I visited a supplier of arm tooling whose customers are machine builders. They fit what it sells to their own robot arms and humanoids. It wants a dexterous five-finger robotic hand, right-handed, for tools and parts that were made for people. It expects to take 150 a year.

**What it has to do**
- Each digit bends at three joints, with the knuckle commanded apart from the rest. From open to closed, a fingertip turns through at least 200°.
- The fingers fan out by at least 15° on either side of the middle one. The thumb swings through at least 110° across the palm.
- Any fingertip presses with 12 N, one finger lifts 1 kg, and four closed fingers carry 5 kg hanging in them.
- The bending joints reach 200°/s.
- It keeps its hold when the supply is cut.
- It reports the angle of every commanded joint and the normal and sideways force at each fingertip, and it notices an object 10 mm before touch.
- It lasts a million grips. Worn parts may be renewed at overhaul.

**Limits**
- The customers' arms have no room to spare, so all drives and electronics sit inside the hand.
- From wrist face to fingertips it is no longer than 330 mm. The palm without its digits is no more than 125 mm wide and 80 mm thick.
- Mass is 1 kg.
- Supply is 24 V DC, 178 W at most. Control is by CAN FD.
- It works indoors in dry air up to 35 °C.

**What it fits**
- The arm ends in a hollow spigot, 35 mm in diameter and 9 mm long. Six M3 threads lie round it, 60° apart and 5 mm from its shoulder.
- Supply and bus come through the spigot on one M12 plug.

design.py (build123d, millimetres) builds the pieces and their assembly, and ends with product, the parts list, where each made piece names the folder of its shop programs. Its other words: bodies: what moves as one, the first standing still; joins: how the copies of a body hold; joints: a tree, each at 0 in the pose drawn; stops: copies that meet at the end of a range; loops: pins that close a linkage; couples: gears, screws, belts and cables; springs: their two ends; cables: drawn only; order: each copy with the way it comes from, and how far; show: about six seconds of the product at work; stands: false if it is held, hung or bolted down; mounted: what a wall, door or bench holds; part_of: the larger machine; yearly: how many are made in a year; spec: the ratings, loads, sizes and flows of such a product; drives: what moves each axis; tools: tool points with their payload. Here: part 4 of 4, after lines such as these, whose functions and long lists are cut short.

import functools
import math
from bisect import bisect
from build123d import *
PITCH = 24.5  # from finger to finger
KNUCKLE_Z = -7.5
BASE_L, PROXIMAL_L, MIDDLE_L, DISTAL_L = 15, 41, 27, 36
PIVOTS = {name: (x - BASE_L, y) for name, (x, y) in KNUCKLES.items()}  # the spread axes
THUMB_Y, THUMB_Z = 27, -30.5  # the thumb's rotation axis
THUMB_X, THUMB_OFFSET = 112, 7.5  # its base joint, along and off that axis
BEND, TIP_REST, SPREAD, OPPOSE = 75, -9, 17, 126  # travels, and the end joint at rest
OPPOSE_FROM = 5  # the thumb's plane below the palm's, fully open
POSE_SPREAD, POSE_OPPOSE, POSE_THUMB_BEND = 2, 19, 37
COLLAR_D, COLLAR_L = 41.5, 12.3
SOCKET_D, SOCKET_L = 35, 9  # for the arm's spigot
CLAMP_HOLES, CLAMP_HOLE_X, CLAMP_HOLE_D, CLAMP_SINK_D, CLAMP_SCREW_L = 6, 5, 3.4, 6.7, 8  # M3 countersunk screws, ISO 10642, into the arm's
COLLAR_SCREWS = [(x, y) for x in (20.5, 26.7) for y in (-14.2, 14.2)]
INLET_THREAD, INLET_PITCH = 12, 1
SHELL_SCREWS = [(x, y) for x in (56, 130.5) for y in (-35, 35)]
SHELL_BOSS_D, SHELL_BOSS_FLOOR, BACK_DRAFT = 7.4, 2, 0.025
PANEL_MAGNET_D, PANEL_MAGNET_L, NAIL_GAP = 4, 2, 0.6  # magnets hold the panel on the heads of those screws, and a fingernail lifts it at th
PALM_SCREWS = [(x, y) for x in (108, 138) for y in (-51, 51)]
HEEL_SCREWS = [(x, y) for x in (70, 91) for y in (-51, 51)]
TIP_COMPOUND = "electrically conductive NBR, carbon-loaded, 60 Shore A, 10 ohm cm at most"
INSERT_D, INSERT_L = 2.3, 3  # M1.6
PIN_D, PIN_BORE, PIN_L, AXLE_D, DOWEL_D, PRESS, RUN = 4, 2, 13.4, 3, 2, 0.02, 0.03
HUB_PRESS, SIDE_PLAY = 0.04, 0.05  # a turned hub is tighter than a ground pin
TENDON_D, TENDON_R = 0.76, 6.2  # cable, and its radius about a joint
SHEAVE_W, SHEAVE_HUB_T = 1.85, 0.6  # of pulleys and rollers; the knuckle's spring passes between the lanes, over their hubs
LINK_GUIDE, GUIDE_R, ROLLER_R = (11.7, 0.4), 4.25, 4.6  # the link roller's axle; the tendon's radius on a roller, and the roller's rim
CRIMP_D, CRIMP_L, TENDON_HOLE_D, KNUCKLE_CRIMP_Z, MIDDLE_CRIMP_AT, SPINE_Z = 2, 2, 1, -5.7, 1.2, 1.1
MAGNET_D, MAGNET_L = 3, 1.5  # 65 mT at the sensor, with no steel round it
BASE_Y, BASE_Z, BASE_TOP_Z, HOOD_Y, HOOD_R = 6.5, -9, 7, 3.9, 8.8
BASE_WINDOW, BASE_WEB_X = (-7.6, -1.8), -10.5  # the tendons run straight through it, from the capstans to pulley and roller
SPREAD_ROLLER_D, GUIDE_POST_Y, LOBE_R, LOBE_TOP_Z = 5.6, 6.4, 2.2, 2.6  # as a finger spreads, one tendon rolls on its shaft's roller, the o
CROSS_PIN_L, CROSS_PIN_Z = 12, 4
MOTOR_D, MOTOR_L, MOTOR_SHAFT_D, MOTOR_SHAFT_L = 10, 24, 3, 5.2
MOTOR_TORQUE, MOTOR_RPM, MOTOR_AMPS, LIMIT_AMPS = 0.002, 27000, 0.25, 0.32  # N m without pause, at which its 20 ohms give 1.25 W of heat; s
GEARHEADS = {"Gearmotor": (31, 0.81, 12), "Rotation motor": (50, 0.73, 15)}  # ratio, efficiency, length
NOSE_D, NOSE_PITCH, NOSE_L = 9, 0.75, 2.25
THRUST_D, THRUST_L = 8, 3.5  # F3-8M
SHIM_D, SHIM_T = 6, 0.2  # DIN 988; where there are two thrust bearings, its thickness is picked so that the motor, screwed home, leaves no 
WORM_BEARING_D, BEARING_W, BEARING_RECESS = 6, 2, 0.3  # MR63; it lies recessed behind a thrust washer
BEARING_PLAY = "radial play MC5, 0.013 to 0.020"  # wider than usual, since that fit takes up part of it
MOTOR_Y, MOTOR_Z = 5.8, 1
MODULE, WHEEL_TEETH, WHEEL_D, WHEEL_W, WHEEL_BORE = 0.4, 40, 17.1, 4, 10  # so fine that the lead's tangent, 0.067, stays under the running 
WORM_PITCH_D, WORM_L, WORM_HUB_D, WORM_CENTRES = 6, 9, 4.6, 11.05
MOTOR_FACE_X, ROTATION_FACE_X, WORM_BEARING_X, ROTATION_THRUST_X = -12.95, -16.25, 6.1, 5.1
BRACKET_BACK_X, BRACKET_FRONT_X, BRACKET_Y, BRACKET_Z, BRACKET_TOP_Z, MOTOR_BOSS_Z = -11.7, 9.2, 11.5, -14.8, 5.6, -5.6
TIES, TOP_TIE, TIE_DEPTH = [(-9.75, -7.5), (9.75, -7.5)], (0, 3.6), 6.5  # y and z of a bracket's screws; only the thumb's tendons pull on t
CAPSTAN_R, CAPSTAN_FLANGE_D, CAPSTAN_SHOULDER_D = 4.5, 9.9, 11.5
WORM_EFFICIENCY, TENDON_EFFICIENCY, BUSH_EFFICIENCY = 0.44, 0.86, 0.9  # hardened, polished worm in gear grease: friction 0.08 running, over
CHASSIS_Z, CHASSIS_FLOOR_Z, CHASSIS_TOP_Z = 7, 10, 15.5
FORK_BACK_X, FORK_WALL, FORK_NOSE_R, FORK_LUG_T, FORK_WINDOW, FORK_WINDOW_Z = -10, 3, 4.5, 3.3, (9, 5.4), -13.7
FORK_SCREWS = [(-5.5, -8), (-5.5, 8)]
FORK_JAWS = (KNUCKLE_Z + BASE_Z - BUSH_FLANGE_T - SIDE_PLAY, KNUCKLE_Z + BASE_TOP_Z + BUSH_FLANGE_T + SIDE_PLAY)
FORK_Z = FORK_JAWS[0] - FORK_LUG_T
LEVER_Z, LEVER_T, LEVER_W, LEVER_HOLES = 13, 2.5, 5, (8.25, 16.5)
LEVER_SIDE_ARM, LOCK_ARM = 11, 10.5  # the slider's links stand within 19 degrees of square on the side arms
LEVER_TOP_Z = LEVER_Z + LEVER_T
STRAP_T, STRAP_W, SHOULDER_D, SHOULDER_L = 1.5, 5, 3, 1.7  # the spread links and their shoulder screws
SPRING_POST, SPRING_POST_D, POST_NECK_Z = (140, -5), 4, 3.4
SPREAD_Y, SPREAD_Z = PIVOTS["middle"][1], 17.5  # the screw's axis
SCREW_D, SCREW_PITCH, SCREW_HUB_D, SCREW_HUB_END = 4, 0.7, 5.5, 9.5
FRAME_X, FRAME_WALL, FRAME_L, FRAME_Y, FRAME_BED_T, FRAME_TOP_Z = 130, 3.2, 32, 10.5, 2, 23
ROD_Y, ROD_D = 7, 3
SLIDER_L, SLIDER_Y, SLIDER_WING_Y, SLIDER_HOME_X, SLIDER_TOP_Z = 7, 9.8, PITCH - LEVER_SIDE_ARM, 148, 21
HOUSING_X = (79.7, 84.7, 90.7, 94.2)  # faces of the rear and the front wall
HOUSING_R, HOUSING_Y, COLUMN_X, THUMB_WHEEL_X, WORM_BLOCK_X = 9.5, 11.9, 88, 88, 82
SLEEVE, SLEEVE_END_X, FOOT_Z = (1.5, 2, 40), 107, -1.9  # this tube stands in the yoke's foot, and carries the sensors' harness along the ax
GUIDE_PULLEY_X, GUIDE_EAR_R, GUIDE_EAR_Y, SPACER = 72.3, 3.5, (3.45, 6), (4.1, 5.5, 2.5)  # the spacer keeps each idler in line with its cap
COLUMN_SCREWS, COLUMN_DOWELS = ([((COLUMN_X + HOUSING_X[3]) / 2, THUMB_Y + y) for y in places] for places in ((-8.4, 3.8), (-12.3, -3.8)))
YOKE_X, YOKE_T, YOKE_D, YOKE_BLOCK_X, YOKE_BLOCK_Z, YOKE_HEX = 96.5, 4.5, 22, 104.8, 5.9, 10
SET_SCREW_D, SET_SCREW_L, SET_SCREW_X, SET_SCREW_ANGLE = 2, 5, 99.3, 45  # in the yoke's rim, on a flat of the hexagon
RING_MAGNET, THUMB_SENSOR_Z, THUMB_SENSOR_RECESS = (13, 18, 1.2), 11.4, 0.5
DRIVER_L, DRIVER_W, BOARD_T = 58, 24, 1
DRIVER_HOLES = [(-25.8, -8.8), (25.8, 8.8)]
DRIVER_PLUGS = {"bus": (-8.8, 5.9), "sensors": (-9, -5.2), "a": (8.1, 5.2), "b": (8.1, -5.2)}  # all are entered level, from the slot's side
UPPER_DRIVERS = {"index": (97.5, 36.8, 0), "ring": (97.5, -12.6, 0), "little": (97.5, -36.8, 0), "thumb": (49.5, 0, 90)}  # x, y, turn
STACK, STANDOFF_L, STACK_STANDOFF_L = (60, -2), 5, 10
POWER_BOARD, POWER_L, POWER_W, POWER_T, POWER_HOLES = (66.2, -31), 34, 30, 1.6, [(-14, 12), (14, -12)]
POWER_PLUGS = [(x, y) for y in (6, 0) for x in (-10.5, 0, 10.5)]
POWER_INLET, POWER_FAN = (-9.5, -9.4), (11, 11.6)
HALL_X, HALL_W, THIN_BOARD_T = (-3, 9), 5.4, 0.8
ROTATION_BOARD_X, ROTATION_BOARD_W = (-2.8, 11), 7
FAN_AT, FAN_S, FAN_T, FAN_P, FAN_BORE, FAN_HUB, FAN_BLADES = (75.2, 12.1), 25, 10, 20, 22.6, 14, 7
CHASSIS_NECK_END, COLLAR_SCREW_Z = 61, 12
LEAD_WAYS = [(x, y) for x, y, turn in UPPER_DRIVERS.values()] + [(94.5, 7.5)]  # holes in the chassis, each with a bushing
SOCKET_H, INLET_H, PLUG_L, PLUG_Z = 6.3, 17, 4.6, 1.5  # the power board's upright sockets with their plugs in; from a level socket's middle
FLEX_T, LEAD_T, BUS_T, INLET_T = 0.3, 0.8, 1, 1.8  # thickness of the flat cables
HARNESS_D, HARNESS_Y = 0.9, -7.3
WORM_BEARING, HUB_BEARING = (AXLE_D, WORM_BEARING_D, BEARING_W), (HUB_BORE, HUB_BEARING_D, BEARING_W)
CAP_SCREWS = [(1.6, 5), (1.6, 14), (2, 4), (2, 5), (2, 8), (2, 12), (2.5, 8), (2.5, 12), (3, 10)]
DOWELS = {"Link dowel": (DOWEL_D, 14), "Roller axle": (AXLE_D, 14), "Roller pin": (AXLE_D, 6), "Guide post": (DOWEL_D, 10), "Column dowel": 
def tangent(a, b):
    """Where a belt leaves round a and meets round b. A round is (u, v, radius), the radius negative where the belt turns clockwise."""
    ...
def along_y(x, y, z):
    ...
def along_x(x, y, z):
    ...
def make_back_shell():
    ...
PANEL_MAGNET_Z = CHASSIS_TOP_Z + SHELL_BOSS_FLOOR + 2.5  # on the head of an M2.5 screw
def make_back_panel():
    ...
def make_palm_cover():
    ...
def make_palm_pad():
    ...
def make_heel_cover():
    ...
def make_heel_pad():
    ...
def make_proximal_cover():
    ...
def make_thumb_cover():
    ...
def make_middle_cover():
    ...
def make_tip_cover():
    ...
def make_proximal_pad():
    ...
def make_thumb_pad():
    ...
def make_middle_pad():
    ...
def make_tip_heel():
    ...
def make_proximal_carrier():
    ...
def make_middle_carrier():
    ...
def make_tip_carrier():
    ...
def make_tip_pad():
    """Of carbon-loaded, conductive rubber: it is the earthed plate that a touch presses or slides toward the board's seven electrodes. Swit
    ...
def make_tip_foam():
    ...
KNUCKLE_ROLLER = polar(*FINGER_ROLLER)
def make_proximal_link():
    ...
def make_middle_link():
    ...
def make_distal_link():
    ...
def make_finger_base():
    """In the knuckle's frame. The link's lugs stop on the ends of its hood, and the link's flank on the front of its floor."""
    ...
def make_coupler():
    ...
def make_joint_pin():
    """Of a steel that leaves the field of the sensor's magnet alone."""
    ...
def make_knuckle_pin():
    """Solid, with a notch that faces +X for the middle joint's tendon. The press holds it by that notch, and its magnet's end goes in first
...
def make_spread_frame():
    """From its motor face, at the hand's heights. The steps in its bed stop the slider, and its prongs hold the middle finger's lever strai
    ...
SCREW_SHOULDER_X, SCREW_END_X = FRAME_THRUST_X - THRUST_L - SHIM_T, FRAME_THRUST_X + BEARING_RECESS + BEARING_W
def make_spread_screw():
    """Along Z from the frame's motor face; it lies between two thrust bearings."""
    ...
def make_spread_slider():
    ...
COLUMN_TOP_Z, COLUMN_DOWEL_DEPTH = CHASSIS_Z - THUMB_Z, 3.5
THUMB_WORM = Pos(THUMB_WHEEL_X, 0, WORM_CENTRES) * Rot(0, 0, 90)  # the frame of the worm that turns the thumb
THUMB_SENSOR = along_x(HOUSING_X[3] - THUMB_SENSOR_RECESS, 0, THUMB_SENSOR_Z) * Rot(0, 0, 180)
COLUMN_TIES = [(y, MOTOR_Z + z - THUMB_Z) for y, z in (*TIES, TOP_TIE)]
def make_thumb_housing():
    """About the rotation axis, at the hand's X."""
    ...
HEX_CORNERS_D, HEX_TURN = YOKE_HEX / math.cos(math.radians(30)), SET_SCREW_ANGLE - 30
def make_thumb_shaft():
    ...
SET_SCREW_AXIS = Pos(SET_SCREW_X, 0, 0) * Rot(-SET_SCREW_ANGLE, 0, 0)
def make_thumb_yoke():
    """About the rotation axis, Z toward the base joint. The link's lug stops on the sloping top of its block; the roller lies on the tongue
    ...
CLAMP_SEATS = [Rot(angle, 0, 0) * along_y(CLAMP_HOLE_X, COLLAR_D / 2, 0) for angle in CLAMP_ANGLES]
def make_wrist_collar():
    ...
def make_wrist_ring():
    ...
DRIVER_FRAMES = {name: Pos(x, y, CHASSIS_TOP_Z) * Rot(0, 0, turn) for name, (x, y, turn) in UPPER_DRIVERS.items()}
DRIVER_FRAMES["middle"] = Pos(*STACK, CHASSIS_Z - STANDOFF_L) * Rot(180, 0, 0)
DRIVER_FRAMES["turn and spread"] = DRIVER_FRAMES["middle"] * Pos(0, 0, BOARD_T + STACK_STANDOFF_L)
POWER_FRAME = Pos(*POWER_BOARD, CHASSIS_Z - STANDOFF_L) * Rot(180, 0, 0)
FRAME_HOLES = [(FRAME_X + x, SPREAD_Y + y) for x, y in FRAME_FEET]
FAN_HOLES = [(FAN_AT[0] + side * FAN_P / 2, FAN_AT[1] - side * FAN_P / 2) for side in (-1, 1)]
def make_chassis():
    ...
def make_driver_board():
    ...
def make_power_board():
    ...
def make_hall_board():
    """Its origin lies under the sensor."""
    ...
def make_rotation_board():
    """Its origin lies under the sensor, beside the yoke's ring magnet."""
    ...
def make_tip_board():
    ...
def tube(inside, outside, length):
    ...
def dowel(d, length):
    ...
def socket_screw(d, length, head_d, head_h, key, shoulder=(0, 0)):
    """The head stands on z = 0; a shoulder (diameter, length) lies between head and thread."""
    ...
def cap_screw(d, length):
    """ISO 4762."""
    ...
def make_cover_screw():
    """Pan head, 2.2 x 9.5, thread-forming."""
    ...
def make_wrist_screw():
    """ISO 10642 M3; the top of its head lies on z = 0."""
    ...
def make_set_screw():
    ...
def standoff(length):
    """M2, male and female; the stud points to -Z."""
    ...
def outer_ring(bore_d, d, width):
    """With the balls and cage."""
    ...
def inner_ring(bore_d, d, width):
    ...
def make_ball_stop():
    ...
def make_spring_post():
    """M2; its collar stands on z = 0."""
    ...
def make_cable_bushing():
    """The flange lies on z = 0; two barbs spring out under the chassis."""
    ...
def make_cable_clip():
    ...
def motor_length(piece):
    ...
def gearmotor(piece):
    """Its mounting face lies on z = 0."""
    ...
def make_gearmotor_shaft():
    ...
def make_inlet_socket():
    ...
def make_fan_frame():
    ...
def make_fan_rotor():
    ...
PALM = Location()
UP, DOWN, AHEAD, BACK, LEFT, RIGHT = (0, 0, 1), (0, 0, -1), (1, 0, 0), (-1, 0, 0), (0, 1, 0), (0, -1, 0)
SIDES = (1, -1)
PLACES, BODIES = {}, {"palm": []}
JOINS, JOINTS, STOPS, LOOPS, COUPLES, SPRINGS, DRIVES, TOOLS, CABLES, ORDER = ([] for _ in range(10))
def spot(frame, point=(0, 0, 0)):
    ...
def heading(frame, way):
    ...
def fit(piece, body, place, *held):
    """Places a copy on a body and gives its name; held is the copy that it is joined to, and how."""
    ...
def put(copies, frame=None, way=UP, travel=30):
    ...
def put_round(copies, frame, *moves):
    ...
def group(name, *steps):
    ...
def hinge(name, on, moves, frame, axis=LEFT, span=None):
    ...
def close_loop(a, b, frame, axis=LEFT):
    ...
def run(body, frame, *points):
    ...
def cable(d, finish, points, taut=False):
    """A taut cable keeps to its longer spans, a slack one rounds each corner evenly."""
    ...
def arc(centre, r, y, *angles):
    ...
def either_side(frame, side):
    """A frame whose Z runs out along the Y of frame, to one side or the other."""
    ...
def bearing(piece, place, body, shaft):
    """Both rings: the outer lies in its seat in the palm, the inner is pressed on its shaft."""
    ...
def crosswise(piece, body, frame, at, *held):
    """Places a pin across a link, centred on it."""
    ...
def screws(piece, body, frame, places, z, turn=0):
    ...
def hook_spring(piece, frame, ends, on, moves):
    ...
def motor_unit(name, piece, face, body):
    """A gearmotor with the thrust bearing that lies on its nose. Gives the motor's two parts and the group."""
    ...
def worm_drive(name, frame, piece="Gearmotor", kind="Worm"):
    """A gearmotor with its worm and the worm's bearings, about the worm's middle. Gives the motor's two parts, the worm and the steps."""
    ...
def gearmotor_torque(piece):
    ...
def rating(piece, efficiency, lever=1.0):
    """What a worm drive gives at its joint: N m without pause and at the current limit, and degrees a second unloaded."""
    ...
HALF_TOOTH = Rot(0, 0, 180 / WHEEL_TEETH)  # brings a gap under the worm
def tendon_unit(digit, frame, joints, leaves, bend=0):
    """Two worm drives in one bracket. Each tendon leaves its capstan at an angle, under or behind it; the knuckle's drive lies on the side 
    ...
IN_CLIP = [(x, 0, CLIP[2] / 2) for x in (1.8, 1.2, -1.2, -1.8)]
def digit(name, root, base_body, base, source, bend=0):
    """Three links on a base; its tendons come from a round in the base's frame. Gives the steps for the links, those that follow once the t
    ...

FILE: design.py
def to_plug(board, plug, by="slot"):
    """The end of a lead. It comes up through a driver's slot, or over its socket and round, or in between the sockets from the board's edge or from ahead."""
    x, y = DRIVER_PLUGS[plug]
    side, level = math.copysign(1, x), BOARD_T + PLUG_Z
    u, v, back = 0.9 * side, math.copysign(2.6, y), x - side * PLUG_L
    ways = {"slot": [(u, v, -8.5), (u, v, -3), (u, 1.2 * v, level - 1.3)], "over": [(x, y, level + 5), (back, y, level + 5), (back - 2.5 * side, y, level + 2.5)], "edge": [(back - 3 * side, y + 3, level + 0.6)], "ahead": [(back - 4 * side, y, level + 1.5)]}
    return run("palm", DRIVER_FRAMES[board], *ways[by], (back, y, level), (x, y, level))


def motor_tail(frame, *points, piece="Gearmotor", face=MOTOR_FACE_X):
    return run("palm", frame * Pos(face - motor_length(piece), 0, 0), (0, 0, 0), *points)


SPREADS = {"index": POSE_SPREAD, "middle": 0, "ring": -POSE_SPREAD, "little": little_angle(POSE_SPREAD)}
SPREAD_RANGES = {"index": (-POSE_SPREAD, SPREAD - POSE_SPREAD), "ring": (-POSE_SPREAD, SPREAD - POSE_SPREAD), "little": (SPREADS["little"], SPREADS["little"] - little_angle(SPREAD))}


def finger(name):
    """A finger with its fork and drive, ready to slide onto the chassis."""
    fork_frame = Pos(*PIVOTS[name])
    swing, drive_frame = fork_frame * Rot(0, 0, SPREADS[name]), fork_frame * Pos(FORK_BACK_X - BRACKET_FRONT_X, 0, MOTOR_Z)
    root, body = swing * Pos(BASE_L, 0, KNUCKLE_Z), f"{name} base" if name in SPREAD_RANGES else "palm"
    base, on_floor = fit("Finger base", body, root), BASE_WINDOW[0] + SIDE_PLAY
    rollers = [put(fit("Spread roller", body, root * Pos(-BASE_L, 0, on_floor)), root, BACK, 10)]
    if name in SPREAD_RANGES:
        side = 1 if name == "index" else -1
        hinge(f"{name} spread", "palm", body, fork_frame * Pos(0, 0, KNUCKLE_Z), (0, 0, side), SPREAD_RANGES[name])
        rollers += [put(fit("Guide roller", body, root * Pos(-BASE_L, side * GUIDE_POST_Y, on_floor)), root, (0, side, 0), 8),
                    put(fit("Guide post", body, root * Pos(-BASE_L, side * GUIDE_POST_Y, BASE_Z), base, "press"), root, DOWN, 10)]
    capstan = (FORK_BACK_X - BRACKET_FRONT_X - BASE_L, MOTOR_Z - WORM_CENTRES - KNUCKLE_Z, CAPSTAN_R)
    links, dressing, joints, ends, harness = digit(name, root, body, base, capstan)
    clip_place = root * Pos(-9.3, -BASE_Y, 3.3) * Rot(90, 0, 0)
    clip = fit("Cable clip", body, clip_place, base, "glue")
    whole = group(f"{name} digit", put(base), *rollers, put(clip, root, RIGHT, 5), *links)
    spans = [tangent(capstan, to) for to in ((0, 0, TENDON_R), (*KNUCKLE_ROLLER, -GUIDE_R))]
    drive, tails = tendon_unit(name, drive_frame, joints, [270 + round(math.degrees(math.atan2(b.Y - a.Y, b.X - a.X)) / 3) * 3 for a, b in spans])
    fork = fit("Knuckle fork", "palm", fork_frame)
    bushes = [put_round(fit("Knuckle bush", "palm", fork_frame * Pos(0, 0, z) * Rot(turn, 0, 0), fork, "press"), fork_frame, (0, 0, dz), (15, 0, 0)) for z, turn, dz in ((FORK_JAWS[0], 0, 4), (FORK_JAWS[1], 180, -4))]
    bushes.append(put(fit("Joint bush", "palm", fork_frame * Pos(0, 0, CHASSIS_FLOOR_Z), fork, "press"), fork_frame, UP, 6))
    ties = [fit("Screw M2x8", "palm", fork_frame * along_x(FORK_BACK_X + FORK_WALL, y, MOTOR_Z + z)) for y, z in TIES]
    shaft = fit("Spread shaft", body, swing)
    lever = fit("Lock lever" if name == "middle" else "Spread lever", body, swing * (Pos(0, 0, LEVER_TOP_Z) * Rot(180, 0, 0) if name == "index" else Pos(0, 0, LEVER_Z)), shaft, "press")
    cross_pin = fit("Spring pin", body, root * along_y(-BASE_L, -CROSS_PIN_L / 2, CROSS_PIN_Z), base, "press")
    JOINS.append([cross_pin, shaft, "press"])
    pivot = group(f"{name} pivot", put(shaft), put(lever, swing, UP, 6))
    steps = [put(fork), *bushes, put(drive, fork_frame, BACK, 10), put(ties, fork_frame, AHEAD, 25), put(whole, swing, AHEAD, 20), put(pivot, swing, UP, 40), put(cross_pin, root, LEFT, 14), *dressing]
    gap, rear = -PITCH / 2, MOTOR_FACE_X - motor_length("Gearmotor")  # the harness hangs in a loop that gives as the finger spreads, and runs back between two drives
    rise = {"little": [(rear - 1.5, 0, -5), (rear - 1, 0, 0), (rear + 1.5, 0, 2.6), (rear + 8, 0, 2.8)], "middle": [(rear - 4, -2, -8), (rear - 15, -6, -7.6), (rear - 33, -5, -7.6), (rear - 43, -7.4, -6.6)]}.get(name, [(rear - 2, 0, -7)])
    trunk = run("palm", drive_frame, (0, gap, -8), (MOTOR_FACE_X + 1, gap, -8), (MOTOR_FACE_X - 1, gap, -8), (MOTOR_FACE_X - 10, -8, -8.5), (rear + 8, 0, -9), *rise) + to_plug(name, "sensors", "slot" if name in UPPER_DRIVERS else "ahead")
    if name == "index":
        sensor = fork_frame * Pos(0, 0, FORK_Z) * Rot(0, 180, 0)
        steps += [put(fit("Magnet", body, swing * Pos(0, 0, SHAFT_FOOT_Z - MAGNET_L), shaft, "glue"), PALM, DOWN, 5), put(fit("Hall board", "palm", sensor, fork, "glue"), PALM, DOWN, 5)]
        cable(FLEX_T, "amber film", run("palm", sensor, (HALL_X[1], 0, THIN_BOARD_T / 2), (HALL_X[1] + 2, -1.5, 0.2)) + run("palm", fork_frame, (-10.8, -6, -21), (-9.2, -11.2, -21), (-9, gap, -18.5), (-9, gap, -13), (-12, gap, -9.5), (-15.5, gap, -8)) + trunk[:1])

    for side, tail, end, (a, b) in zip(SIDES, tails, ends, spans):
        cable(TENDON_D, "steel", tail + run(body, root, (-BASE_L, side * (SPREAD_ROLLER_D + TENDON_D) / 2, a.Y + (b.Y - a.Y) * (-BASE_L - a.X) / (b.X - a.X))) + end, taut=True)
    cable(HARNESS_D, "amber film", harness + run(body, root, (-4.5, HARNESS_Y, 2.4)) + run(body, clip_place, *IN_CLIP) + run(body, swing, (1.5, -8.8, -3.9))
          + run("palm", fork_frame, (-2, -11.4, -6.6), (-5, gap, -9.4), (-8.4, gap, -8.6), (-12.5, gap, -7)) + trunk)
    for side, plug in zip(SIDES, "ba" if name == "middle" else "ab"):
        way = {"little": [(-1.4, -side * 1.2, 1.2), (-1.2, -side * 3.8, 3.6), (1.5, -side * 4.4, 3.8), (8.5, -side * 4.4, 3.8)], "middle": [(-3, -1 - side * 2, -2), (-9, -5 - side * 5, -5.5), (-22, -10 - side * 3, -7)]}.get(name, [(-2.4, -side * 1.2, 0.6)])
        cable(LEAD_T, "red and black ribbon", motor_tail(drive_frame * Pos(0, side * MOTOR_Y, 0), *way) + to_plug(name, plug, "slot" if name in UPPER_DRIVERS else "over"))
    return [put(group(f"{name} finger", *steps), PALM, AHEAD, 100), put(screws("Screw M2.5x8", "palm", fork_frame, FORK_SCREWS, CHASSIS_FLOOR_Z), PALM, UP, 15)]


def thumb():
    """The thumb with its housing and three motors."""
    frame, body = Pos(0, THUMB_Y, THUMB_Z), "thumb yoke"
    turn = frame * Rot(-90 - POSE_OPPOSE, 0, 0)
    root, drive_frame = turn * Pos(THUMB_X, 0, THUMB_OFFSET) * Rot(0, POSE_THUMB_BEND - BEND, 0), Pos(COLUMN_X - BRACKET_FRONT_X, THUMB_Y, MOTOR_Z)
    hinge("thumb rotation", "palm", body, frame * Pos(YOKE_X, 0, 0), BACK, (OPPOSE_FROM - POSE_OPPOSE, OPPOSE_FROM + OPPOSE - POSE_OPPOSE))
    housing, shaft = fit("Thumb housing", "palm", frame), fit("Thumb shaft", body, turn * along_x(0, 0, 0) * Rot(0, 0, HEX_TURN))
    yoke = fit("Thumb yoke", body, turn)
    set_screw = fit("Set screw", body, turn * SET_SCREW_AXIS * Pos(0, 0, (YOKE_HEX - RUN) / 2 + SET_SCREW_L))
    wheel = fit("Thumb wheel", body, frame * along_x(THUMB_WHEEL_X, 0, 0) * HALF_TOOTH, shaft, "press")
    magnet = fit("Ring magnet", body, turn * along_x(YOKE_X, 0, 0), yoke, "glue")
    front, rear = (fit(piece, "palm", frame * along_x(x, 0, 0), housing, "press") for piece, x in (("Front bush", HOUSING_X[3]), ("Rear bush", HOUSING_X[1])))
    board = fit("Rotation board", "palm", frame * THUMB_SENSOR, housing, "glue")
    dowels = [fit("Column dowel", "palm", Pos(x, y, CHASSIS_Z - COLUMN_DOWEL_DEPTH), housing, "press") for x, y in COLUMN_DOWELS]
    motor, worm, motor_steps = worm_drive("thumb rotation", frame * THUMB_WORM, "Rotation motor", "Rotation worm")
    COUPLES.append({"follows": "thumb rotation worm", "drive": "thumb rotation", "ratio": -WHEEL_TEETH, "between": [worm, wheel]})
    DRIVES.append({"joint": "thumb rotation", "by": motor, **rating("Rotation motor", BUSH_EFFICIENCY)})
    idler = (GUIDE_PULLEY_X, TENDON_R)
    axle = crosswise("Idler dowel", "palm", frame, idler, housing, "press")
    on_axle = frame * Pos(idler[0], 0, idler[1])
    idlers = [put(fit("Pulley", "palm", either_side(on_axle, side) * Pos(0, 0, SIDE_PLAY - GUIDE_EAR_Y[0])), frame, BACK, 16) for side in SIDES]
    idlers.append(put(fit("Idler spacer", "palm", on_axle * along_y(0, -SPACER[2] / 2, 0)), frame, BACK, 16))
    links, dressing, joints, ends, harness = digit("thumb", root, body, yoke, (GUIDE_PULLEY_X - THUMB_X, -THUMB_OFFSET, 0), POSE_THUMB_BEND)
    sleeve = fit("Cable sleeve", body, turn * along_x(SLEEVE_END_X - SLEEVE[2], 0, 0), yoke, "glue")
    whole = group("thumb digit", put(yoke), put(magnet, frame, BACK, 5), *links)
    drive, tails = tendon_unit("thumb", drive_frame, joints, (150, 150), POSE_THUMB_BEND)
    ties = [fit("Screw M2x12", "palm", frame * along_x(HOUSING_X[3], y, z)) for y, z in COLUMN_TIES]
    module = group("thumb", put(housing), put(dowels, frame, UP, 6), put(rear, frame, AHEAD, 16), put(front, frame, AHEAD, 8), *motor_steps, put(wheel, frame, DOWN, 22), put(shaft, frame, AHEAD, 18),
                   *idlers, put(axle, frame, RIGHT, 16), put(board, frame, AHEAD, 5), put(drive, frame, BACK, 12), put(ties, frame, AHEAD, 16), put(whole, frame, AHEAD, 8), put(set_screw, turn * SET_SCREW_AXIS, UP, 8),
                   put(sleeve, frame, AHEAD, SLEEVE[2] + 2), *dressing)

    for side, tail, end in zip(SIDES, tails, ends):  # the yoke lies half a turn round in mid-range, so each tendon comes from the other side and the two never cross
        y = -side * (GUIDE_EAR_Y[0] - SIDE_PLAY - SHEAVE_W / 2)
        cable(TENDON_D, "steel", tail + run("palm", frame, *arc(idler, TENDON_R, y, *range(150, 271, 30))) + end, taut=True)
    round_neck = lambda y: run("palm", PALM, (28.2, y, 9), (29.5, y - 1, 16.5), (35, y - 7, 21.5))  # up past the chassis' edge to the thumb's driver
    for side, plug in zip(SIDES, "ba"):
        cable(LEAD_T, "red and black ribbon", motor_tail(drive_frame * Pos(0, side * MOTOR_Y, 0), (-1.4, -side * 1.4, 2.4)) + round_neck(25.6 + side * 1.6) + run("palm", PALM, (36, 9 + side, 20.6), (38.5, 2.4 + side, 19.6 + side)) + to_plug("thumb", plug, "edge"))
    cable(LEAD_T, "red and black ribbon", motor_tail(frame * THUMB_WORM, (-2.6, 1.5, 0.5), (-3, 7, 1.5), (5, 15, 2), piece="Rotation motor", face=ROTATION_FACE_X) + to_plug("turn and spread", "a", "over"))
    cable(HARNESS_D, "amber film", harness + run(body, turn, (109, HARNESS_Y, 4.2), (108.4, -6.9, 0.4), (110, -4.6, -1.9), (110.8, -1.8, -1.2), *[(SLEEVE_END_X - x, 0, 0) for x in (-1.6, 0, SLEEVE[2], SLEEVE[2] + 1.5)]) + run("palm", frame, (58, -0.5, 3.5))
          + run("palm", PALM, (44, 26, -12), (30.6, 27, -6), (28, 26.5, 1)) + round_neck(25.6) + run("palm", PALM, (36.4, 8, 22), (42, 0.6, 21.8)) + to_plug("thumb", "sensors", "edge"))
    cable(FLEX_T, "amber film", run("palm", frame * THUMB_SENSOR, (ROTATION_BOARD_X[1], 0, THIN_BOARD_T), (ROTATION_BOARD_X[1] + 3, -1, 1)) + run("palm", PALM, (94.5, 6, -13), (86, 3, -12.6), (72, 6, -17.5)) + to_plug("turn and spread", "sensors", "ahead"))
    return [put(module, PALM, DOWN, 50), put(screws("Screw M2.5x8", "palm", PALM, COLUMN_SCREWS, CHASSIS_FLOOR_Z), PALM, UP, 15)]


def spread_drive():
    """The screw, its slider and the three links that fan the fingers."""
    frame, x = Pos(FRAME_X, SPREAD_Y, 0), slider_x(POSE_SPREAD)
    axis = frame * along_x(0, 0, SPREAD_Z)
    bed = fit("Spread frame", "palm", frame)
    (motor, unit), screw = motor_unit("spread", "Gearmotor", axis, "spread screw"), fit("Spread screw", "spread screw", axis)
    front = bearing("Worm bearing", axis * Pos(0, 0, FRAME_THRUST_X + BEARING_RECESS), "spread screw", screw)
    thrust, shim = (fit(ring, "spread screw", axis * Pos(0, 0, SCREW_SHOULDER_X + z)) for ring, z in (("Thrust bearing", SHIM_T), ("Shim", 0)))
    slider = fit("Spread slider", "spread slider", Pos(x, SPREAD_Y, 0))
    rods = [fit("Guide rod", "palm", frame * along_x(0, side * ROD_Y, SPREAD_Z), bed, "press") for side in SIDES]
    hinge("spread screw", "palm", "spread screw", axis, UP)
    span = [slider_x(0) - x, slider_x(SPREAD) - x]
    JOINTS.append({"name": "spread slider", "type": "slide", "on": "palm", "moves": "spread slider", "at": spot(PALM, (x, SPREAD_Y, SPREAD_Z)), "axis": heading(PALM, AHEAD), "range": span})
    STOPS.extend({"joint": "spread slider", "at": end, "between": [slider, bed]} for end in span)
    COUPLES.append({"follows": "spread screw", "drive": "spread slider", "ratio": -360 / SCREW_PITCH, "between": [screw, slider]})
    speed = math.degrees(MOTOR_RPM / 60 / GEARHEADS["Gearmotor"][0] * SCREW_PITCH / LEVER_SIDE_ARM)
    DRIVES.append({"joint": "index spread", "by": motor, "rated": 0.4, "peak": 0.5, "speed": math.floor(speed)})  # the screw's 110 N, less 20 for the spring, gives 1 N m, shared with the ring and the little finger
    drive = group("spread drive", put(bed), put_round(front, frame, (-5, 0, 0), (0, 0, 15)), put(thrust, frame, UP, 15), put(shim, frame, UP, 15), put(slider, frame, UP, 15), put(rods, frame, BACK, 34),
                  put(screw, frame, BACK, 34), put(unit, frame, BACK, 10))
    mounting, steps = [put(drive, PALM, UP, 20), put(screws("Screw M2x5", "palm", PALM, FRAME_HOLES, CHASSIS_FLOOR_Z + FRAME_BED_T), PALM, UP, 15)], []
    end = lambda name, hole: (f"{name} base", lever_hole(name, hole, SPREADS[name]))
    push = lambda name, side: ((f"{name} base", side_hole(name, SPREADS[name])), ("spread slider", Vector(x, SPREAD_Y + side * SLIDER_WING_Y)))
    for piece, body, ends in (("Slider link", "index link", push("index", 1)), ("Slider link", "ring link", push("ring", -1)), ("Little link", "little link", (end("little", 0), end("ring", 1)))):
        (first, a), (second, b) = ends
        place = Pos(a.X, a.Y, LEVER_TOP_Z + (SHOULDER_L - STRAP_T) / 2) * Rot(0, 0, math.degrees(math.atan2(b.Y - a.Y, b.X - a.X)))
        hinge(body, first, body, place, UP)
        close_loop(body, second, place * Pos((b - a).length, 0, 0), UP)
        steps += [put(fit(piece, body, place), PALM, UP, 12), put([fit("Shoulder screw", on, Pos(p.X, p.Y, LEVER_TOP_Z + SHOULDER_L)) for on, p in ends], PALM, UP, 12)]
    anchors = [fit("Spring post", on, Pos(p.X, p.Y, LEVER_TOP_Z)) for on, p in (end("little", 1), ("palm", Vector(SPRING_POST)))]
    steps += [put(anchors, PALM, UP, 12), hook_spring("Spread spring", PALM, spread_spring_ends(), "little base", "palm")]
    tail = FRAME_X - motor_length("Gearmotor")
    cable(LEAD_T, "red and black ribbon", run("palm", PALM, (tail, SPREAD_Y, SPREAD_Z), (tail - 2.2, 11.2, 16.4), (92.6, 9, 12), (93.4, 8.6, 4), (92, 7, -10), (84, 5, -14)) + to_plug("turn and spread", "b", "over"))
    return mounting, steps

def electronics():
    """The boards, the fan and the harness. Gives the steps under the chassis, and those on top."""
    steps, upper = [], []
    for name in UPPER_DRIVERS:
        frame = DRIVER_FRAMES[name]
        upper += [put(fit("Driver board", "palm", frame), frame, UP, 12), put(screws("Screw M2x4", "palm", frame, DRIVER_HOLES, BOARD_T), frame, UP, 12)]
    # The middle finger is there first, and is plugged in before the last driver covers its own.
    for piece, frame, holes, post, length in (("Power board", POWER_FRAME, POWER_HOLES, "Standoff", STANDOFF_L), ("Driver board", DRIVER_FRAMES["middle"], DRIVER_HOLES, "Standoff", STANDOFF_L),
                                              ("Driver board", DRIVER_FRAMES["turn and spread"], DRIVER_HOLES, "Long standoff", STACK_STANDOFF_L)):
        steps += [put(screws(post, "palm", frame, holes, -length), frame, UP, 30), put(fit(piece, "palm", frame), frame, UP, 30)]
        if frame is not DRIVER_FRAMES["middle"]:
            steps.append(put(screws("Screw M2x4", "palm", frame, holes, POWER_T if frame is POWER_FRAME else BOARD_T), frame, UP, 30))
    fan_frame = Pos(*FAN_AT, CHASSIS_FLOOR_Z)
    fan = [fit("Fan", "palm", fan_frame), fit("Fan rotor", "fan", fan_frame)]
    hinge("fan", "palm", "fan", fan_frame, UP)
    DRIVES.append({"joint": "fan", "by": fan, "rated": 0.0003, "peak": 0.0006, "speed": 60000})
    upper += [put(fan, PALM, UP, 15), put(screws("Screw M2.5x12", "palm", PALM, FAN_HOLES, CHASSIS_FLOOR_Z + FAN_T - 1), PALM, UP, 16)]

    out = lambda at, top=SOCKET_H: run("palm", POWER_FRAME, (*at, POWER_T), (*at, POWER_T + top))
    buses = {"thumb": (1, [(63, -34, -9.4), (53, -20, -7), (48, -16, 0), (47, -12, 4.4), (49.5, -2.5, 4.6)]), "middle": (3, [(56.4, -28, -8.9), (57.6, -22, -7.6), (58.8, -16, -3.4)]), "turn and spread": (4, [(65, -28.4, -9.6), (60, -18, -12.6)]),
             "ring": (5, [(79, -29, -8.9), (84, -24.6, -9), (90, -20, -6), (95, -13, -1)]), "little": (2, [(79.4, -37, -8.9), (83, -36.8, -7.6), (84.4, -36.7, -2), (84.8, -36.7, 3.4), (87.6, -36.7, 5.6), (94.6, -36.7, 5.1)]),
             "index": (0, [(58.6, -35.6, -9.6), (80, -22, -11), (91, -16, -8), (94, -4, -6), (97, 16, -2), (97.2, 32, -1)])}
    for name, (plug, way) in buses.items():
        cable(BUS_T, "grey ribbon", out(POWER_PLUGS[plug]) + run("palm", PALM, *way) + to_plug(name, "bus", "slot" if name in UPPER_DRIVERS else "edge"))
    cable(INLET_T, "grey ribbon", run("palm", PALM, (SOCKET_L + 9, 0, 0), (23, -1, -0.8), (31, -9.5, -4), (37.5, -16.5, -9), (42, -18, -14.5), (47, -19.5, -19.6), (53, -21, -20.8)) + out(POWER_INLET, INLET_H)[::-1])
    cable(LEAD_T, "red and black ribbon", run("palm", PALM, (FAN_AT[0] + FAN_S / 2, 6, 15), (91, 6, 14.4), (93, 5.8, 10.5), (93, 5.4, 4), (91.5, -8, -2), (87, -24, -9.6), (80.4, -40, -9.4)) + out(POWER_FAN)[::-1])
    return steps, upper


def hand():
    chassis, collar = fit("Chassis", "palm", PALM), fit("Wrist collar", "palm", PALM)
    steps = [put(collar), put(fit("Inlet socket", "palm", along_x(SOCKET_L, 0, 0)), PALM, BACK, 20), put(fit("Wrist ring", "palm", along_x(COLLAR_L, 0, 0), collar, "glue"), PALM, AHEAD, 22), put(chassis, PALM, UP, 20),
             put(screws("Screw M3x10", "palm", PALM, COLLAR_SCREWS, COLLAR_SCREW_Z), PALM, UP, 16),
             put([fit("Cable bushing", "palm", Pos(x, y, CHASSIS_FLOOR_Z), chassis, "snap") for x, y in LEAD_WAYS], PALM, UP, 8)]
    fingers = [step for name in PIVOTS for step in finger(name)]
    (mounting, linking), (lower, upper) = spread_drive(), electronics()
    palm = fit("Palm cover", "palm", PALM)
    steps += [*mounting, *fingers, *linking, put(palm, PALM, DOWN, 35), put(screws("Cover screw", "palm", PALM, PALM_SCREWS, CHASSIS_FLOOR_Z), PALM, UP, 15), put(fit("Palm pad", "palm", PALM, palm, "glue"), PALM, DOWN, 6), *lower, *thumb(), *upper]
    heel, shell, panel = (fit(piece, "palm", PALM) for piece in ("Heel cover", "Back shell", "Back panel"))
    heads = screws("Screw M2.5x8", "palm", PALM, SHELL_SCREWS, CHASSIS_TOP_Z + SHELL_BOSS_FLOOR)
    magnets = [fit("Panel magnet", "palm", Pos(x, y, PANEL_MAGNET_Z), panel, "glue") for x, y in SHELL_SCREWS]  # the glue's film takes up the tolerances
    JOINS.extend([magnet, head, "magnet"] for magnet, head in zip(magnets, heads))
    steps += [put(heel, PALM, DOWN, 55), put(screws("Cover screw", "palm", PALM, HEEL_SCREWS, CHASSIS_FLOOR_Z), PALM, UP, 15), put(fit("Heel pad", "palm", PALM, heel, "glue"), PALM, DOWN, 35), put(shell, PALM, UP, 30),
              put(heads, PALM, UP, 24), put(group("panel", put(panel), put(magnets, PALM, DOWN, 5)), PALM, UP, 14)]
    ORDER.extend([*steps, *(put(fit("Wrist screw", "palm", seat), seat, UP, 10) for seat in CLAMP_SEATS)])


hand()


def copies(piece, shape):
    return [place * shape for place in PLACES[piece]]


if __name__ == "__main__":
    assembly = Compound(children=[
        *copies("Back shell", make_back_shell()),  # Back shell
        *copies("Back panel", make_back_panel()),  # Back panel
        *copies("Palm cover", make_palm_cover()),  # Palm cover
        *copies("Palm pad", make_palm_pad()),  # Palm pad
        *copies("Heel cover", make_heel_cover()),  # Heel cover
        *copies("Heel pad", make_heel_pad()),  # Heel pad
        *copies("Wrist collar", make_wrist_collar()),  # Wrist collar
        *copies("Wrist ring", make_wrist_ring()),  # Wrist ring
        *copies("Chassis", make_chassis()),  # Chassis
        *copies("Knuckle fork", make_knuckle_fork()),  # Knuckle fork
        *copies("Finger base", make_finger_base()),  # Finger base
        *copies("Proximal link", make_proximal_link()),  # Proximal link
        *copies("Middle link", make_middle_link()),  # Middle link
        *copies("Distal link", make_distal_link()),  # Distal link
        *copies("Coupler", make_coupler()),  # Coupler
        *copies("Joint pin", make_joint_pin()),  # Joint pin
        *copies("Knuckle pin", make_knuckle_pin()),  # Knuckle pin
        *copies("Knuckle bush", make_knuckle_bush()),  # Knuckle bush
        *copies("Joint bush", make_joint_bush()),  # Joint bush
        *copies("Pulley", make_pulley()),  # Pulley
        *copies("Link roller", make_link_roller()),  # Link roller
        *copies("Knuckle roller", make_knuckle_roller()),  # Knuckle roller
        *copies("Thumb sheave", make_thumb_sheave()),  # Thumb sheave
        *copies("Spread roller", make_spread_roller()),  # Spread roller
        *copies("Guide roller", make_guide_roller()),  # Guide roller
        *copies("Return spring", make_return_spring()),  # Return spring
        *copies("Knuckle spring", make_knuckle_spring()),  # Knuckle spring
        *copies("Thumb spring", make_thumb_spring()),  # Thumb spring
        *copies("Spread spring", make_spread_spring()),  # Spread spring
        *copies("Proximal cover", make_proximal_cover()),  # Proximal cover
        *copies("Thumb cover", make_thumb_cover()),  # Thumb cover
        *copies("Middle cover", make_middle_cover()),  # Middle cover
        *copies("Tip cover", make_tip_cover()),  # Tip cover
        *copies("Proximal pad", make_proximal_pad()),  # Proximal pad
        *copies("Thumb pad", make_thumb_pad()),  # Thumb pad
        *copies("Middle pad", make_middle_pad()),  # Middle pad
        *copies("Tip heel", make_tip_heel()),  # Tip heel
        *copies("Proximal carrier", make_proximal_carrier()),  # Proximal carrier
        *copies("Middle carrier", make_middle_carrier()),  # Middle carrier
        *copies("Tip carrier", make_tip_carrier()),  # Tip carrier
        *copies("Tip pad", make_tip_pad()),  # Tip pad
        *copies("Tip foam", make_tip_foam()),  # Tip foam
        *copies("Motor bracket", make_motor_bracket()),  # Motor bracket
        *copies("Worm", make_worm()),  # Worm
        *copies("Rotation worm", make_rotation_worm()),  # Rotation worm
        *copies("Worm wheel", make_worm_wheel()),  # Worm wheel
        *copies("Thumb wheel", make_thumb_wheel()),  # Thumb wheel
        *copies("Capstan", make_capstan()),  # Capstan
        *copies("Drum guard", make_drum_guard()),  # Drum guard
        *copies("Spread shaft", make_spread_shaft()),  # Spread shaft
        *copies("Spread lever", make_spread_lever()),  # Spread lever
        *copies("Lock lever", make_lock_lever()),  # Lock lever
        *copies("Slider link", make_slider_link()),  # Slider link
        *copies("Little link", make_little_link()),  # Little link
        *copies("Spread frame", make_spread_frame()),  # Spread frame
        *copies("Spread screw", make_spread_screw()),  # Spread screw
        *copies("Spread slider", make_spread_slider()),  # Spread slider
        *copies("Thumb housing", make_thumb_housing()),  # Thumb housing
        *copies("Thumb shaft", make_thumb_shaft()),  # Thumb shaft
        *copies("Thumb yoke", make_thumb_yoke()),  # Thumb yoke
        *copies("Front bush", make_front_bush()),  # Front bush
        *copies("Rear bush", make_rear_bush()),  # Rear bush
        *copies("Driver board", make_driver_board()),  # Driver board
        *copies("Power board", make_power_board()),  # Power board
        *copies("Hall board", make_hall_board()),  # Hall board
        *copies("Rotation board", make_rotation_board()),  # Rotation board
        *copies("Tip board", make_tip_board()),  # Tip board
        *copies("Gearmotor", gearmotor("Gearmotor")),  # Gearmotor
        *copies("Gearmotor shaft", make_gearmotor_shaft()),  # Gearmotor shaft
        *copies("Cover screw", make_cover_screw()),  # Cover screw
        *copies("Set screw", make_set_screw()),  # Set screw
        *copies("Wrist screw", make_wrist_screw()),  # Wrist screw
        *copies("Inlet socket", make_inlet_socket()),  # Inlet socket
        *copies("Fan rotor", make_fan_rotor()),  # Fan rotor
        *copies("Fan", make_fan_frame()),  # Fan
        *copies("Worm bearing", outer_ring(*WORM_BEARING)),  # Worm bearing
        *copies("Worm bearing race", inner_ring(*WORM_BEARING)),  # Worm bearing race
        *copies("Hub bearing", outer_ring(*HUB_BEARING)),  # Hub bearing
        *copies("Hub bearing race", inner_ring(*HUB_BEARING)),  # Hub bearing race
        *copies("Shim", tube(AXLE_D + 0.05, SHIM_D, SHIM_T)),  # Shim
        *copies("Magnet", tube(0, MAGNET_D, MAGNET_L)),  # Magnet
        *copies("Ring magnet", tube(*RING_MAGNET)),  # Ring magnet
        *copies("Crimp", tube(TENDON_D, CRIMP_D, CRIMP_L)),  # Crimp
        *copies("Ball stop", make_ball_stop()),  # Ball stop
        *copies("Spring post", make_spring_post()),  # Spring post
        *copies("Spring pin", tube(DOWEL_D - 0.8, DOWEL_D + PRESS, CROSS_PIN_L)),  # Spring pin
        *copies("Standoff", standoff(STANDOFF_L)),  # Standoff
        *copies("Long standoff", standoff(STACK_STANDOFF_L)),  # Long standoff
        *copies("Pad screw", cap_screw(1.6, 8)),  # Pad screw
        *copies("Cover insert", tube(1.6, INSERT_D, INSERT_L)),  # Cover insert
        *copies("Shoulder screw", socket_screw(2, SHOULDER_L + LEVER_T, 5, 2, 2, (SHOULDER_D, SHOULDER_L))),  # Shoulder screw
        *copies("Link dowel", dowel(*DOWELS["Link dowel"])),  # Link dowel
        *copies("Guide post", dowel(*DOWELS["Guide post"])),  # Guide post
        *copies("Idler dowel", dowel(*DOWELS["Idler dowel"])),  # Idler dowel
        *copies("Guide rod", dowel(*DOWELS["Guide rod"])),  # Guide rod
        *copies("Roller axle", dowel(*DOWELS["Roller axle"])),  # Roller axle
        *copies("Roller pin", dowel(*DOWELS["Roller pin"])),  # Roller pin
        *copies("Idler spacer", tube(*SPACER)),  # Idler spacer
        *copies("Column dowel", dowel(*DOWELS["Column dowel"])),  # Column dowel
        *copies("Capstan axle", dowel(*DOWELS["Capstan axle"])),  # Capstan axle
        *copies("Screw M1.6x5", cap_screw(1.6, 5)),  # Screw M1.6x5
        *copies("Screw M1.6x14", cap_screw(1.6, 14)),  # Screw M1.6x14
        *copies("Screw M2x4", cap_screw(2, 4)),  # Screw M2x4
        *copies("Screw M2x5", cap_screw(2, 5)),  # Screw M2x5
        *copies("Screw M2x8", cap_screw(2, 8)),  # Screw M2x8
        *copies("Screw M2x12", cap_screw(2, 12)),  # Screw M2x12
        *copies("Screw M2.5x8", cap_screw(2.5, 8)),  # Screw M2.5x8
        *copies("Screw M2.5x12", cap_screw(2.5, 12)),  # Screw M2.5x12
        *copies("Screw M3x10", cap_screw(3, 10)),  # Screw M3x10
        *copies("Cable bushing", make_cable_bushing()),  # Cable bushing
        *copies("Cable clip", make_cable_clip()),  # Cable clip
        *copies("Cable sleeve", tube(*SLEEVE)),  # Cable sleeve
        *copies("Rotation motor", gearmotor("Rotation motor")),  # Rotation motor
        *copies("Rotation motor shaft", make_gearmotor_shaft()),  # Rotation motor shaft
        *copies("Thrust bearing", tube(MOTOR_SHAFT_D + 0.01, THRUST_D, THRUST_L)),  # Thrust bearing
        *copies("Panel magnet", tube(0, PANEL_MAGNET_D, PANEL_MAGNET_L)),  # Panel magnet
    ])

WHITE, BLACK, GREY = "#d2d0cb paint", "#262626 paint", "#444444 paint"
BLACK_ANODISED = "#262626 anodised aluminium"
ANODISED = ("aluminium 7075-T6", BLACK_ANODISED)
MADE = {
    "Back shell": ("ABS", WHITE), "Back panel": ("resin", GREY), "Palm cover": ("resin", BLACK), "Heel cover": ("resin", BLACK),
    **dict.fromkeys(("Proximal cover", "Thumb cover", "Middle cover", "Tip cover"), ("resin", WHITE)),
    **dict.fromkeys(("Proximal carrier", "Middle carrier", "Tip carrier"), ("resin", BLACK)),
    **dict.fromkeys(("Palm pad", "Heel pad", "Proximal pad", "Thumb pad", "Middle pad", "Tip heel"), ("rubber NBR", "#262626 rubber")), "Tip pad": ("rubber NBR", "#444444 rubber"), "Tip foam": ("foam", "grey foam"),
    **dict.fromkeys(("Proximal link", "Middle link", "Distal link", "Finger base", "Knuckle fork", "Thumb housing", "Thumb yoke"), ANODISED),
    **dict.fromkeys(("Spread frame", "Wrist collar"), ("aluminium 6061-T6", "aluminium")), "Chassis": ("aluminium 6061-T6", BLACK_ANODISED),
    "Wrist ring": ("aluminium 6061-T6", "#e85a14 anodised aluminium"), "Motor bracket": ("PPS-GF40", "black plastic"), "Capstan": ("brass C360", "brass"),
    **dict.fromkeys(("Worm wheel", "Thumb wheel", "Spread slider", "Link roller", "Spread roller", *BUSHES), ("phosphor bronze", "bronze")),
    **dict.fromkeys(("Pulley", "Guide roller"), ("phosphor bronze", "#262626 blackened bronze")),
    **dict.fromkeys(("Worm", "Rotation worm", "Spread shaft"), ("stainless steel 420", "stainless steel")),
    **dict.fromkeys(("Joint pin", "Spread screw", "Thumb shaft"), ("stainless steel 303", "stainless steel")),
    **dict.fromkeys(("Spread lever", "Lock lever", "Slider link", "Little link"), ("stainless steel 304", "stainless steel")), "Coupler": ("stainless steel 304", "blackened steel"),
    **dict.fromkeys(("Return spring", "Knuckle spring", "Thumb spring", "Spread spring"), ("spring steel", "steel")),
    **dict.fromkeys(("Driver board", "Power board", "Hall board", "Rotation board", "Tip board"), ("FR4", "green")),
    "Drum guard": ("acetal (POM)", "black plastic"), "Knuckle pin": ("stainless steel 303", "stainless steel"), **dict.fromkeys(("Knuckle roller", "Thumb sheave"), ("phosphor bronze", "#262626 blackened bronze")),
}


def thread(male, d, pitch, start, end):
    return {"male": male, "d": d, "pitch": pitch, "from": [0, 0, start], "to": [0, 0, end]}


def bought(name, grams, material="steel", finish="steel", *threads):
    return {"bought": name, "grams": grams, "material": material, "finish": finish, **({"threads": list(threads)} if threads else {})}


def bearing_pieces(piece, name, grams):
    name = f"{name}, {BEARING_PLAY}"
    return {piece: bought(name, 0.7 * grams), piece + " race": bought(name, 0.3 * grams)}


def motor_pieces(piece, grams):
    # The nose's fine thread has three turns, less than 2 d in a plastic bracket, but strips at over 2000 N there and carries 140.
    ratio = GEARHEADS[piece][0]
    name = f"coreless gear motor {MOTOR_D} x {motor_length(piece)}, planetary {ratio}:1, 24 V {MOTOR_AMPS} A 6 W, {gearmotor_torque(piece):.3f} N m, {MOTOR_RPM // ratio} rpm unloaded, threaded nose with locking patch, shaft with two flats, winding of 0.17 mH at least"
    return {piece: bought(name, grams, "steel", "steel", thread(True, NOSE_D, NOSE_PITCH, 0, NOSE_L)), piece + " shaft": bought(name, 0.6)}


def hardened_pin(d, length):
    return bought(f"hardened dowel pin {d} m6 x {length}, steel, ISO 8734", round(0.0061 * d * d * length, 2), "bearing steel 100Cr6")


FAN_NAME = "axial fan 25 x 25 x 10 with brushless motor, 24 V 0.9 W, 4.4 m3/h"
PIECES = {name: {"folder": name.lower().replace(" ", "_"), "material": material, "finish": finish} for name, (material, finish) in MADE.items()} | {
    **{f"Screw M{d}x{length}": {"bought": f"ISO4762 M{d}x{length}", "finish": "blackened steel"} for d, length in CAP_SCREWS},
    **{piece: hardened_pin(*sizes) for piece, sizes in DOWELS.items()}, "Spring pin": bought(f"slotted spring pin {DOWEL_D} x {CROSS_PIN_L}, ISO 8752", 0.18, "spring steel"),
    "Cover screw": {"bought": "TAPPING 2.2x9.5"}, "Set screw": {"bought": f"ISO4026 M{SET_SCREW_D}x{SET_SCREW_L}"},  # screws in metal go in with thread locker
    "Wrist screw": {"bought": f"ISO10642 M3x{CLAMP_SCREW_L}", "finish": "stainless steel", "hosted": True},
    "Magnet": bought(f"disc magnet {MAGNET_D} x {MAGNET_L}, magnetised across", 0.08, "neodymium", "nickel"), "Panel magnet": {"bought": f"MAGNET {PANEL_MAGNET_D}x{PANEL_MAGNET_L}"},
    "Pad screw": {"bought": "ISO4762 M1.6x8", "finish": "blackened steel"}, "Cover insert": bought(f"knurled threaded insert M1.6, {INSERT_D} x {INSERT_L}", 0.06, "brass", "brass", thread(False, 1.6, 0.35, 0, INSERT_L)),
    "Spring post": bought("grooved anchor post M2 for extension springs", 0.5, "stainless steel 303", "stainless steel", thread(True, 2, 0.4, 0, -LEVER_T)),
    "Shoulder screw": bought("shoulder screw 3 x 1.7, M2, with locking patch", 0.35, "alloy steel", "blackened steel", thread(True, 2, 0.4, -SHOULDER_L, -SHOULDER_L - LEVER_T)),
    **{piece: bought(f"hexagon standoff M2 x {length}, male and female", 0.1 * length, "brass", "brass", thread(True, 2, 0.4, 0, -3), thread(False, 2, 0.4, length, length - 4)) for piece, length in (("Standoff", STANDOFF_L), ("Long standoff", STACK_STANDOFF_L))},
    **bearing_pieces("Worm bearing", "ball bearing MR63, 3 x 6 x 2", 0.2), **bearing_pieces("Hub bearing", "ball bearing MR84, 4 x 8 x 2", 0.39),
    "Thrust bearing": bought("thrust ball bearing F3-8M, 3 x 8 x 3.5", 0.8), "Shim": bought(f"shim ring {AXLE_D} x {SHIM_D} x {SHIM_T}, DIN 988", 0.03),
    "Crimp": bought("swaged stop for 0.76 mm cable, 500 N", 0.04, "stainless steel 304"), "Ball stop": bought("swaged ball 1.6 for 0.76 mm cable, 300 N", 0.01, "stainless steel 304"),
    "Ring magnet": bought("ring magnet 18 x 13 x 1.2, magnetised across", 1.1, "neodymium", "nickel"),
    "Cable bushing": bought("nylon snap bushing for a 9.5 mm hole", 0.15, "PA6", "black plastic"), "Cable clip": bought(f"adhesive clip for a {HARNESS_D} mm cable", 0.01, "PA6", "black plastic"),
    "Cable sleeve": bought("stainless capillary tube 2 x 1.5 x 40, ends deburred", 0.44, "stainless steel 304", "stainless steel"), "Idler spacer": bought("nylon spacer 4.1 x 5.5 x 2.5", 0.03, "PA6", "black plastic"),
    **motor_pieces("Gearmotor", 16.9), **motor_pieces("Rotation motor", 18),
    "Fan": bought(FAN_NAME, 4.5, "PBT", "black plastic"), "Fan rotor": bought(FAN_NAME, 2.5, "PBT", "black plastic"),
    "Inlet socket": bought("M12 power inlet socket, panel connector for the 24 V supply, T-coded, 4 poles, 63 V 12 A", 9, "brass", "nickel", thread(True, INLET_THREAD, INLET_PITCH, 0, 7)),
}
PIECES["Tip pad"]["compound"] = TIP_COMPOUND
PIECES["Spread screw"]["threads"] = [thread(True, SCREW_D, SCREW_PITCH, FRAME_STOPS[0], SCREW_SHOULDER_X)]
PIECES["Spread slider"]["threads"] = [{"male": False, "d": SCREW_D, "pitch": SCREW_PITCH, "from": [-SLIDER_L / 2, 0, SPREAD_Z], "to": [SLIDER_L / 2, 0, SPREAD_Z]}]


def pose(knuckle, middle, spread=0, rotation=0, thumb_knuckle=0, thumb_middle=0, only=tuple(PIVOTS)):
    fingers = {f"{name} {joint}": angle if name in only else 0 for name in PIVOTS for joint, angle in (("knuckle", knuckle), ("middle joint", middle))}
    return {**fingers, "index spread": spread, "thumb rotation": rotation, "thumb knuckle": thumb_knuckle, "thumb middle joint": thumb_middle}


product = {
    "name": "Dexterous five-finger robot hand",
    "yearly": 150,
    "pieces": PIECES,
    "bodies": BODIES,
    "joins": JOINS,
    "joints": JOINTS,  # the thumb has its whole bend once it is turned in front of the palm; lying beside the palm, it bends until it touches it
    "stops": STOPS,
    "loops": LOOPS,
    "couples": COUPLES,
    "springs": SPRINGS,
    "drives": DRIVES,
    "tools": TOOLS,
    # Supply: 24 V, 7.4 A at most, from the arm through the M12 inlet (with CAN FD) to the power board, which has the 8 A fuse and the surge diode.
    # 24 V rail: six bus ribbons, 1 A each at most, from the power board to the six drivers; one lead to the fan, 40 mA.
    # 3.3 V rails: a step-down converter on each driver, 0.1 A, for its controller, its CAN transceiver and its sensors.
    # Index, middle, ring, little and thumb driver: bridge A runs the knuckle's motor, bridge B the middle joint's, each by a twin lead; a motor takes 0.25 A at its rating and is held to 0.32 A.
    # The controller holds that mean by PWM at 100 kHz; the bridges cut off at 0.52 A, above the crests of the ironless windings' ripple.
    # It reads each current, turns it down to the rating after five seconds above it, and to nothing once a grip is closed.
    # At the start it winds each tendon in until its joint leaves the stop, counts the motor's current ripples from there, and never pays out more.
    # One harness from each of these reaches the digit's two Hall boards and its tip board; its flat tail is locked in an FPC socket, and its bare ends are threaded outward and soldered; the index harness has a branch to the spread's Hall board.
    # Sixth driver: bridge A runs the thumb's rotation, bridge B the spread; a flat cable reaches the rotation board.
    # Worms and screw lock themselves, so there are no brakes; the arm's stop button cuts the 24 V.
    "cables": CABLES,
    "order": ORDER,
    "show": [
        {"move": pose(0, 0, SPREAD - POSE_SPREAD, 0, -35), "seconds": 1},
        {"move": pose(70, 18, 0, 62, -4, only=("index",)), "seconds": 1.5},
        {"move": pose(5, 5, 0, 40, -35), "seconds": 1.5},
        {"move": pose(70, 70, 0, 40, -32, 28), "seconds": 1.5},
        {"move": pose(0, 0), "seconds": 1.5},
    ],
    "stands": False,
    "part_of": "robot arm",
    "mounted": ["Wrist collar-1"],
    "spec": {"size": [296.2, None, None], "grams": 1000, "volts": 24, "watts": 178, "loads": [{"on": "Tip pad-1", "newtons": 12, "way": list(UP)}]},
}
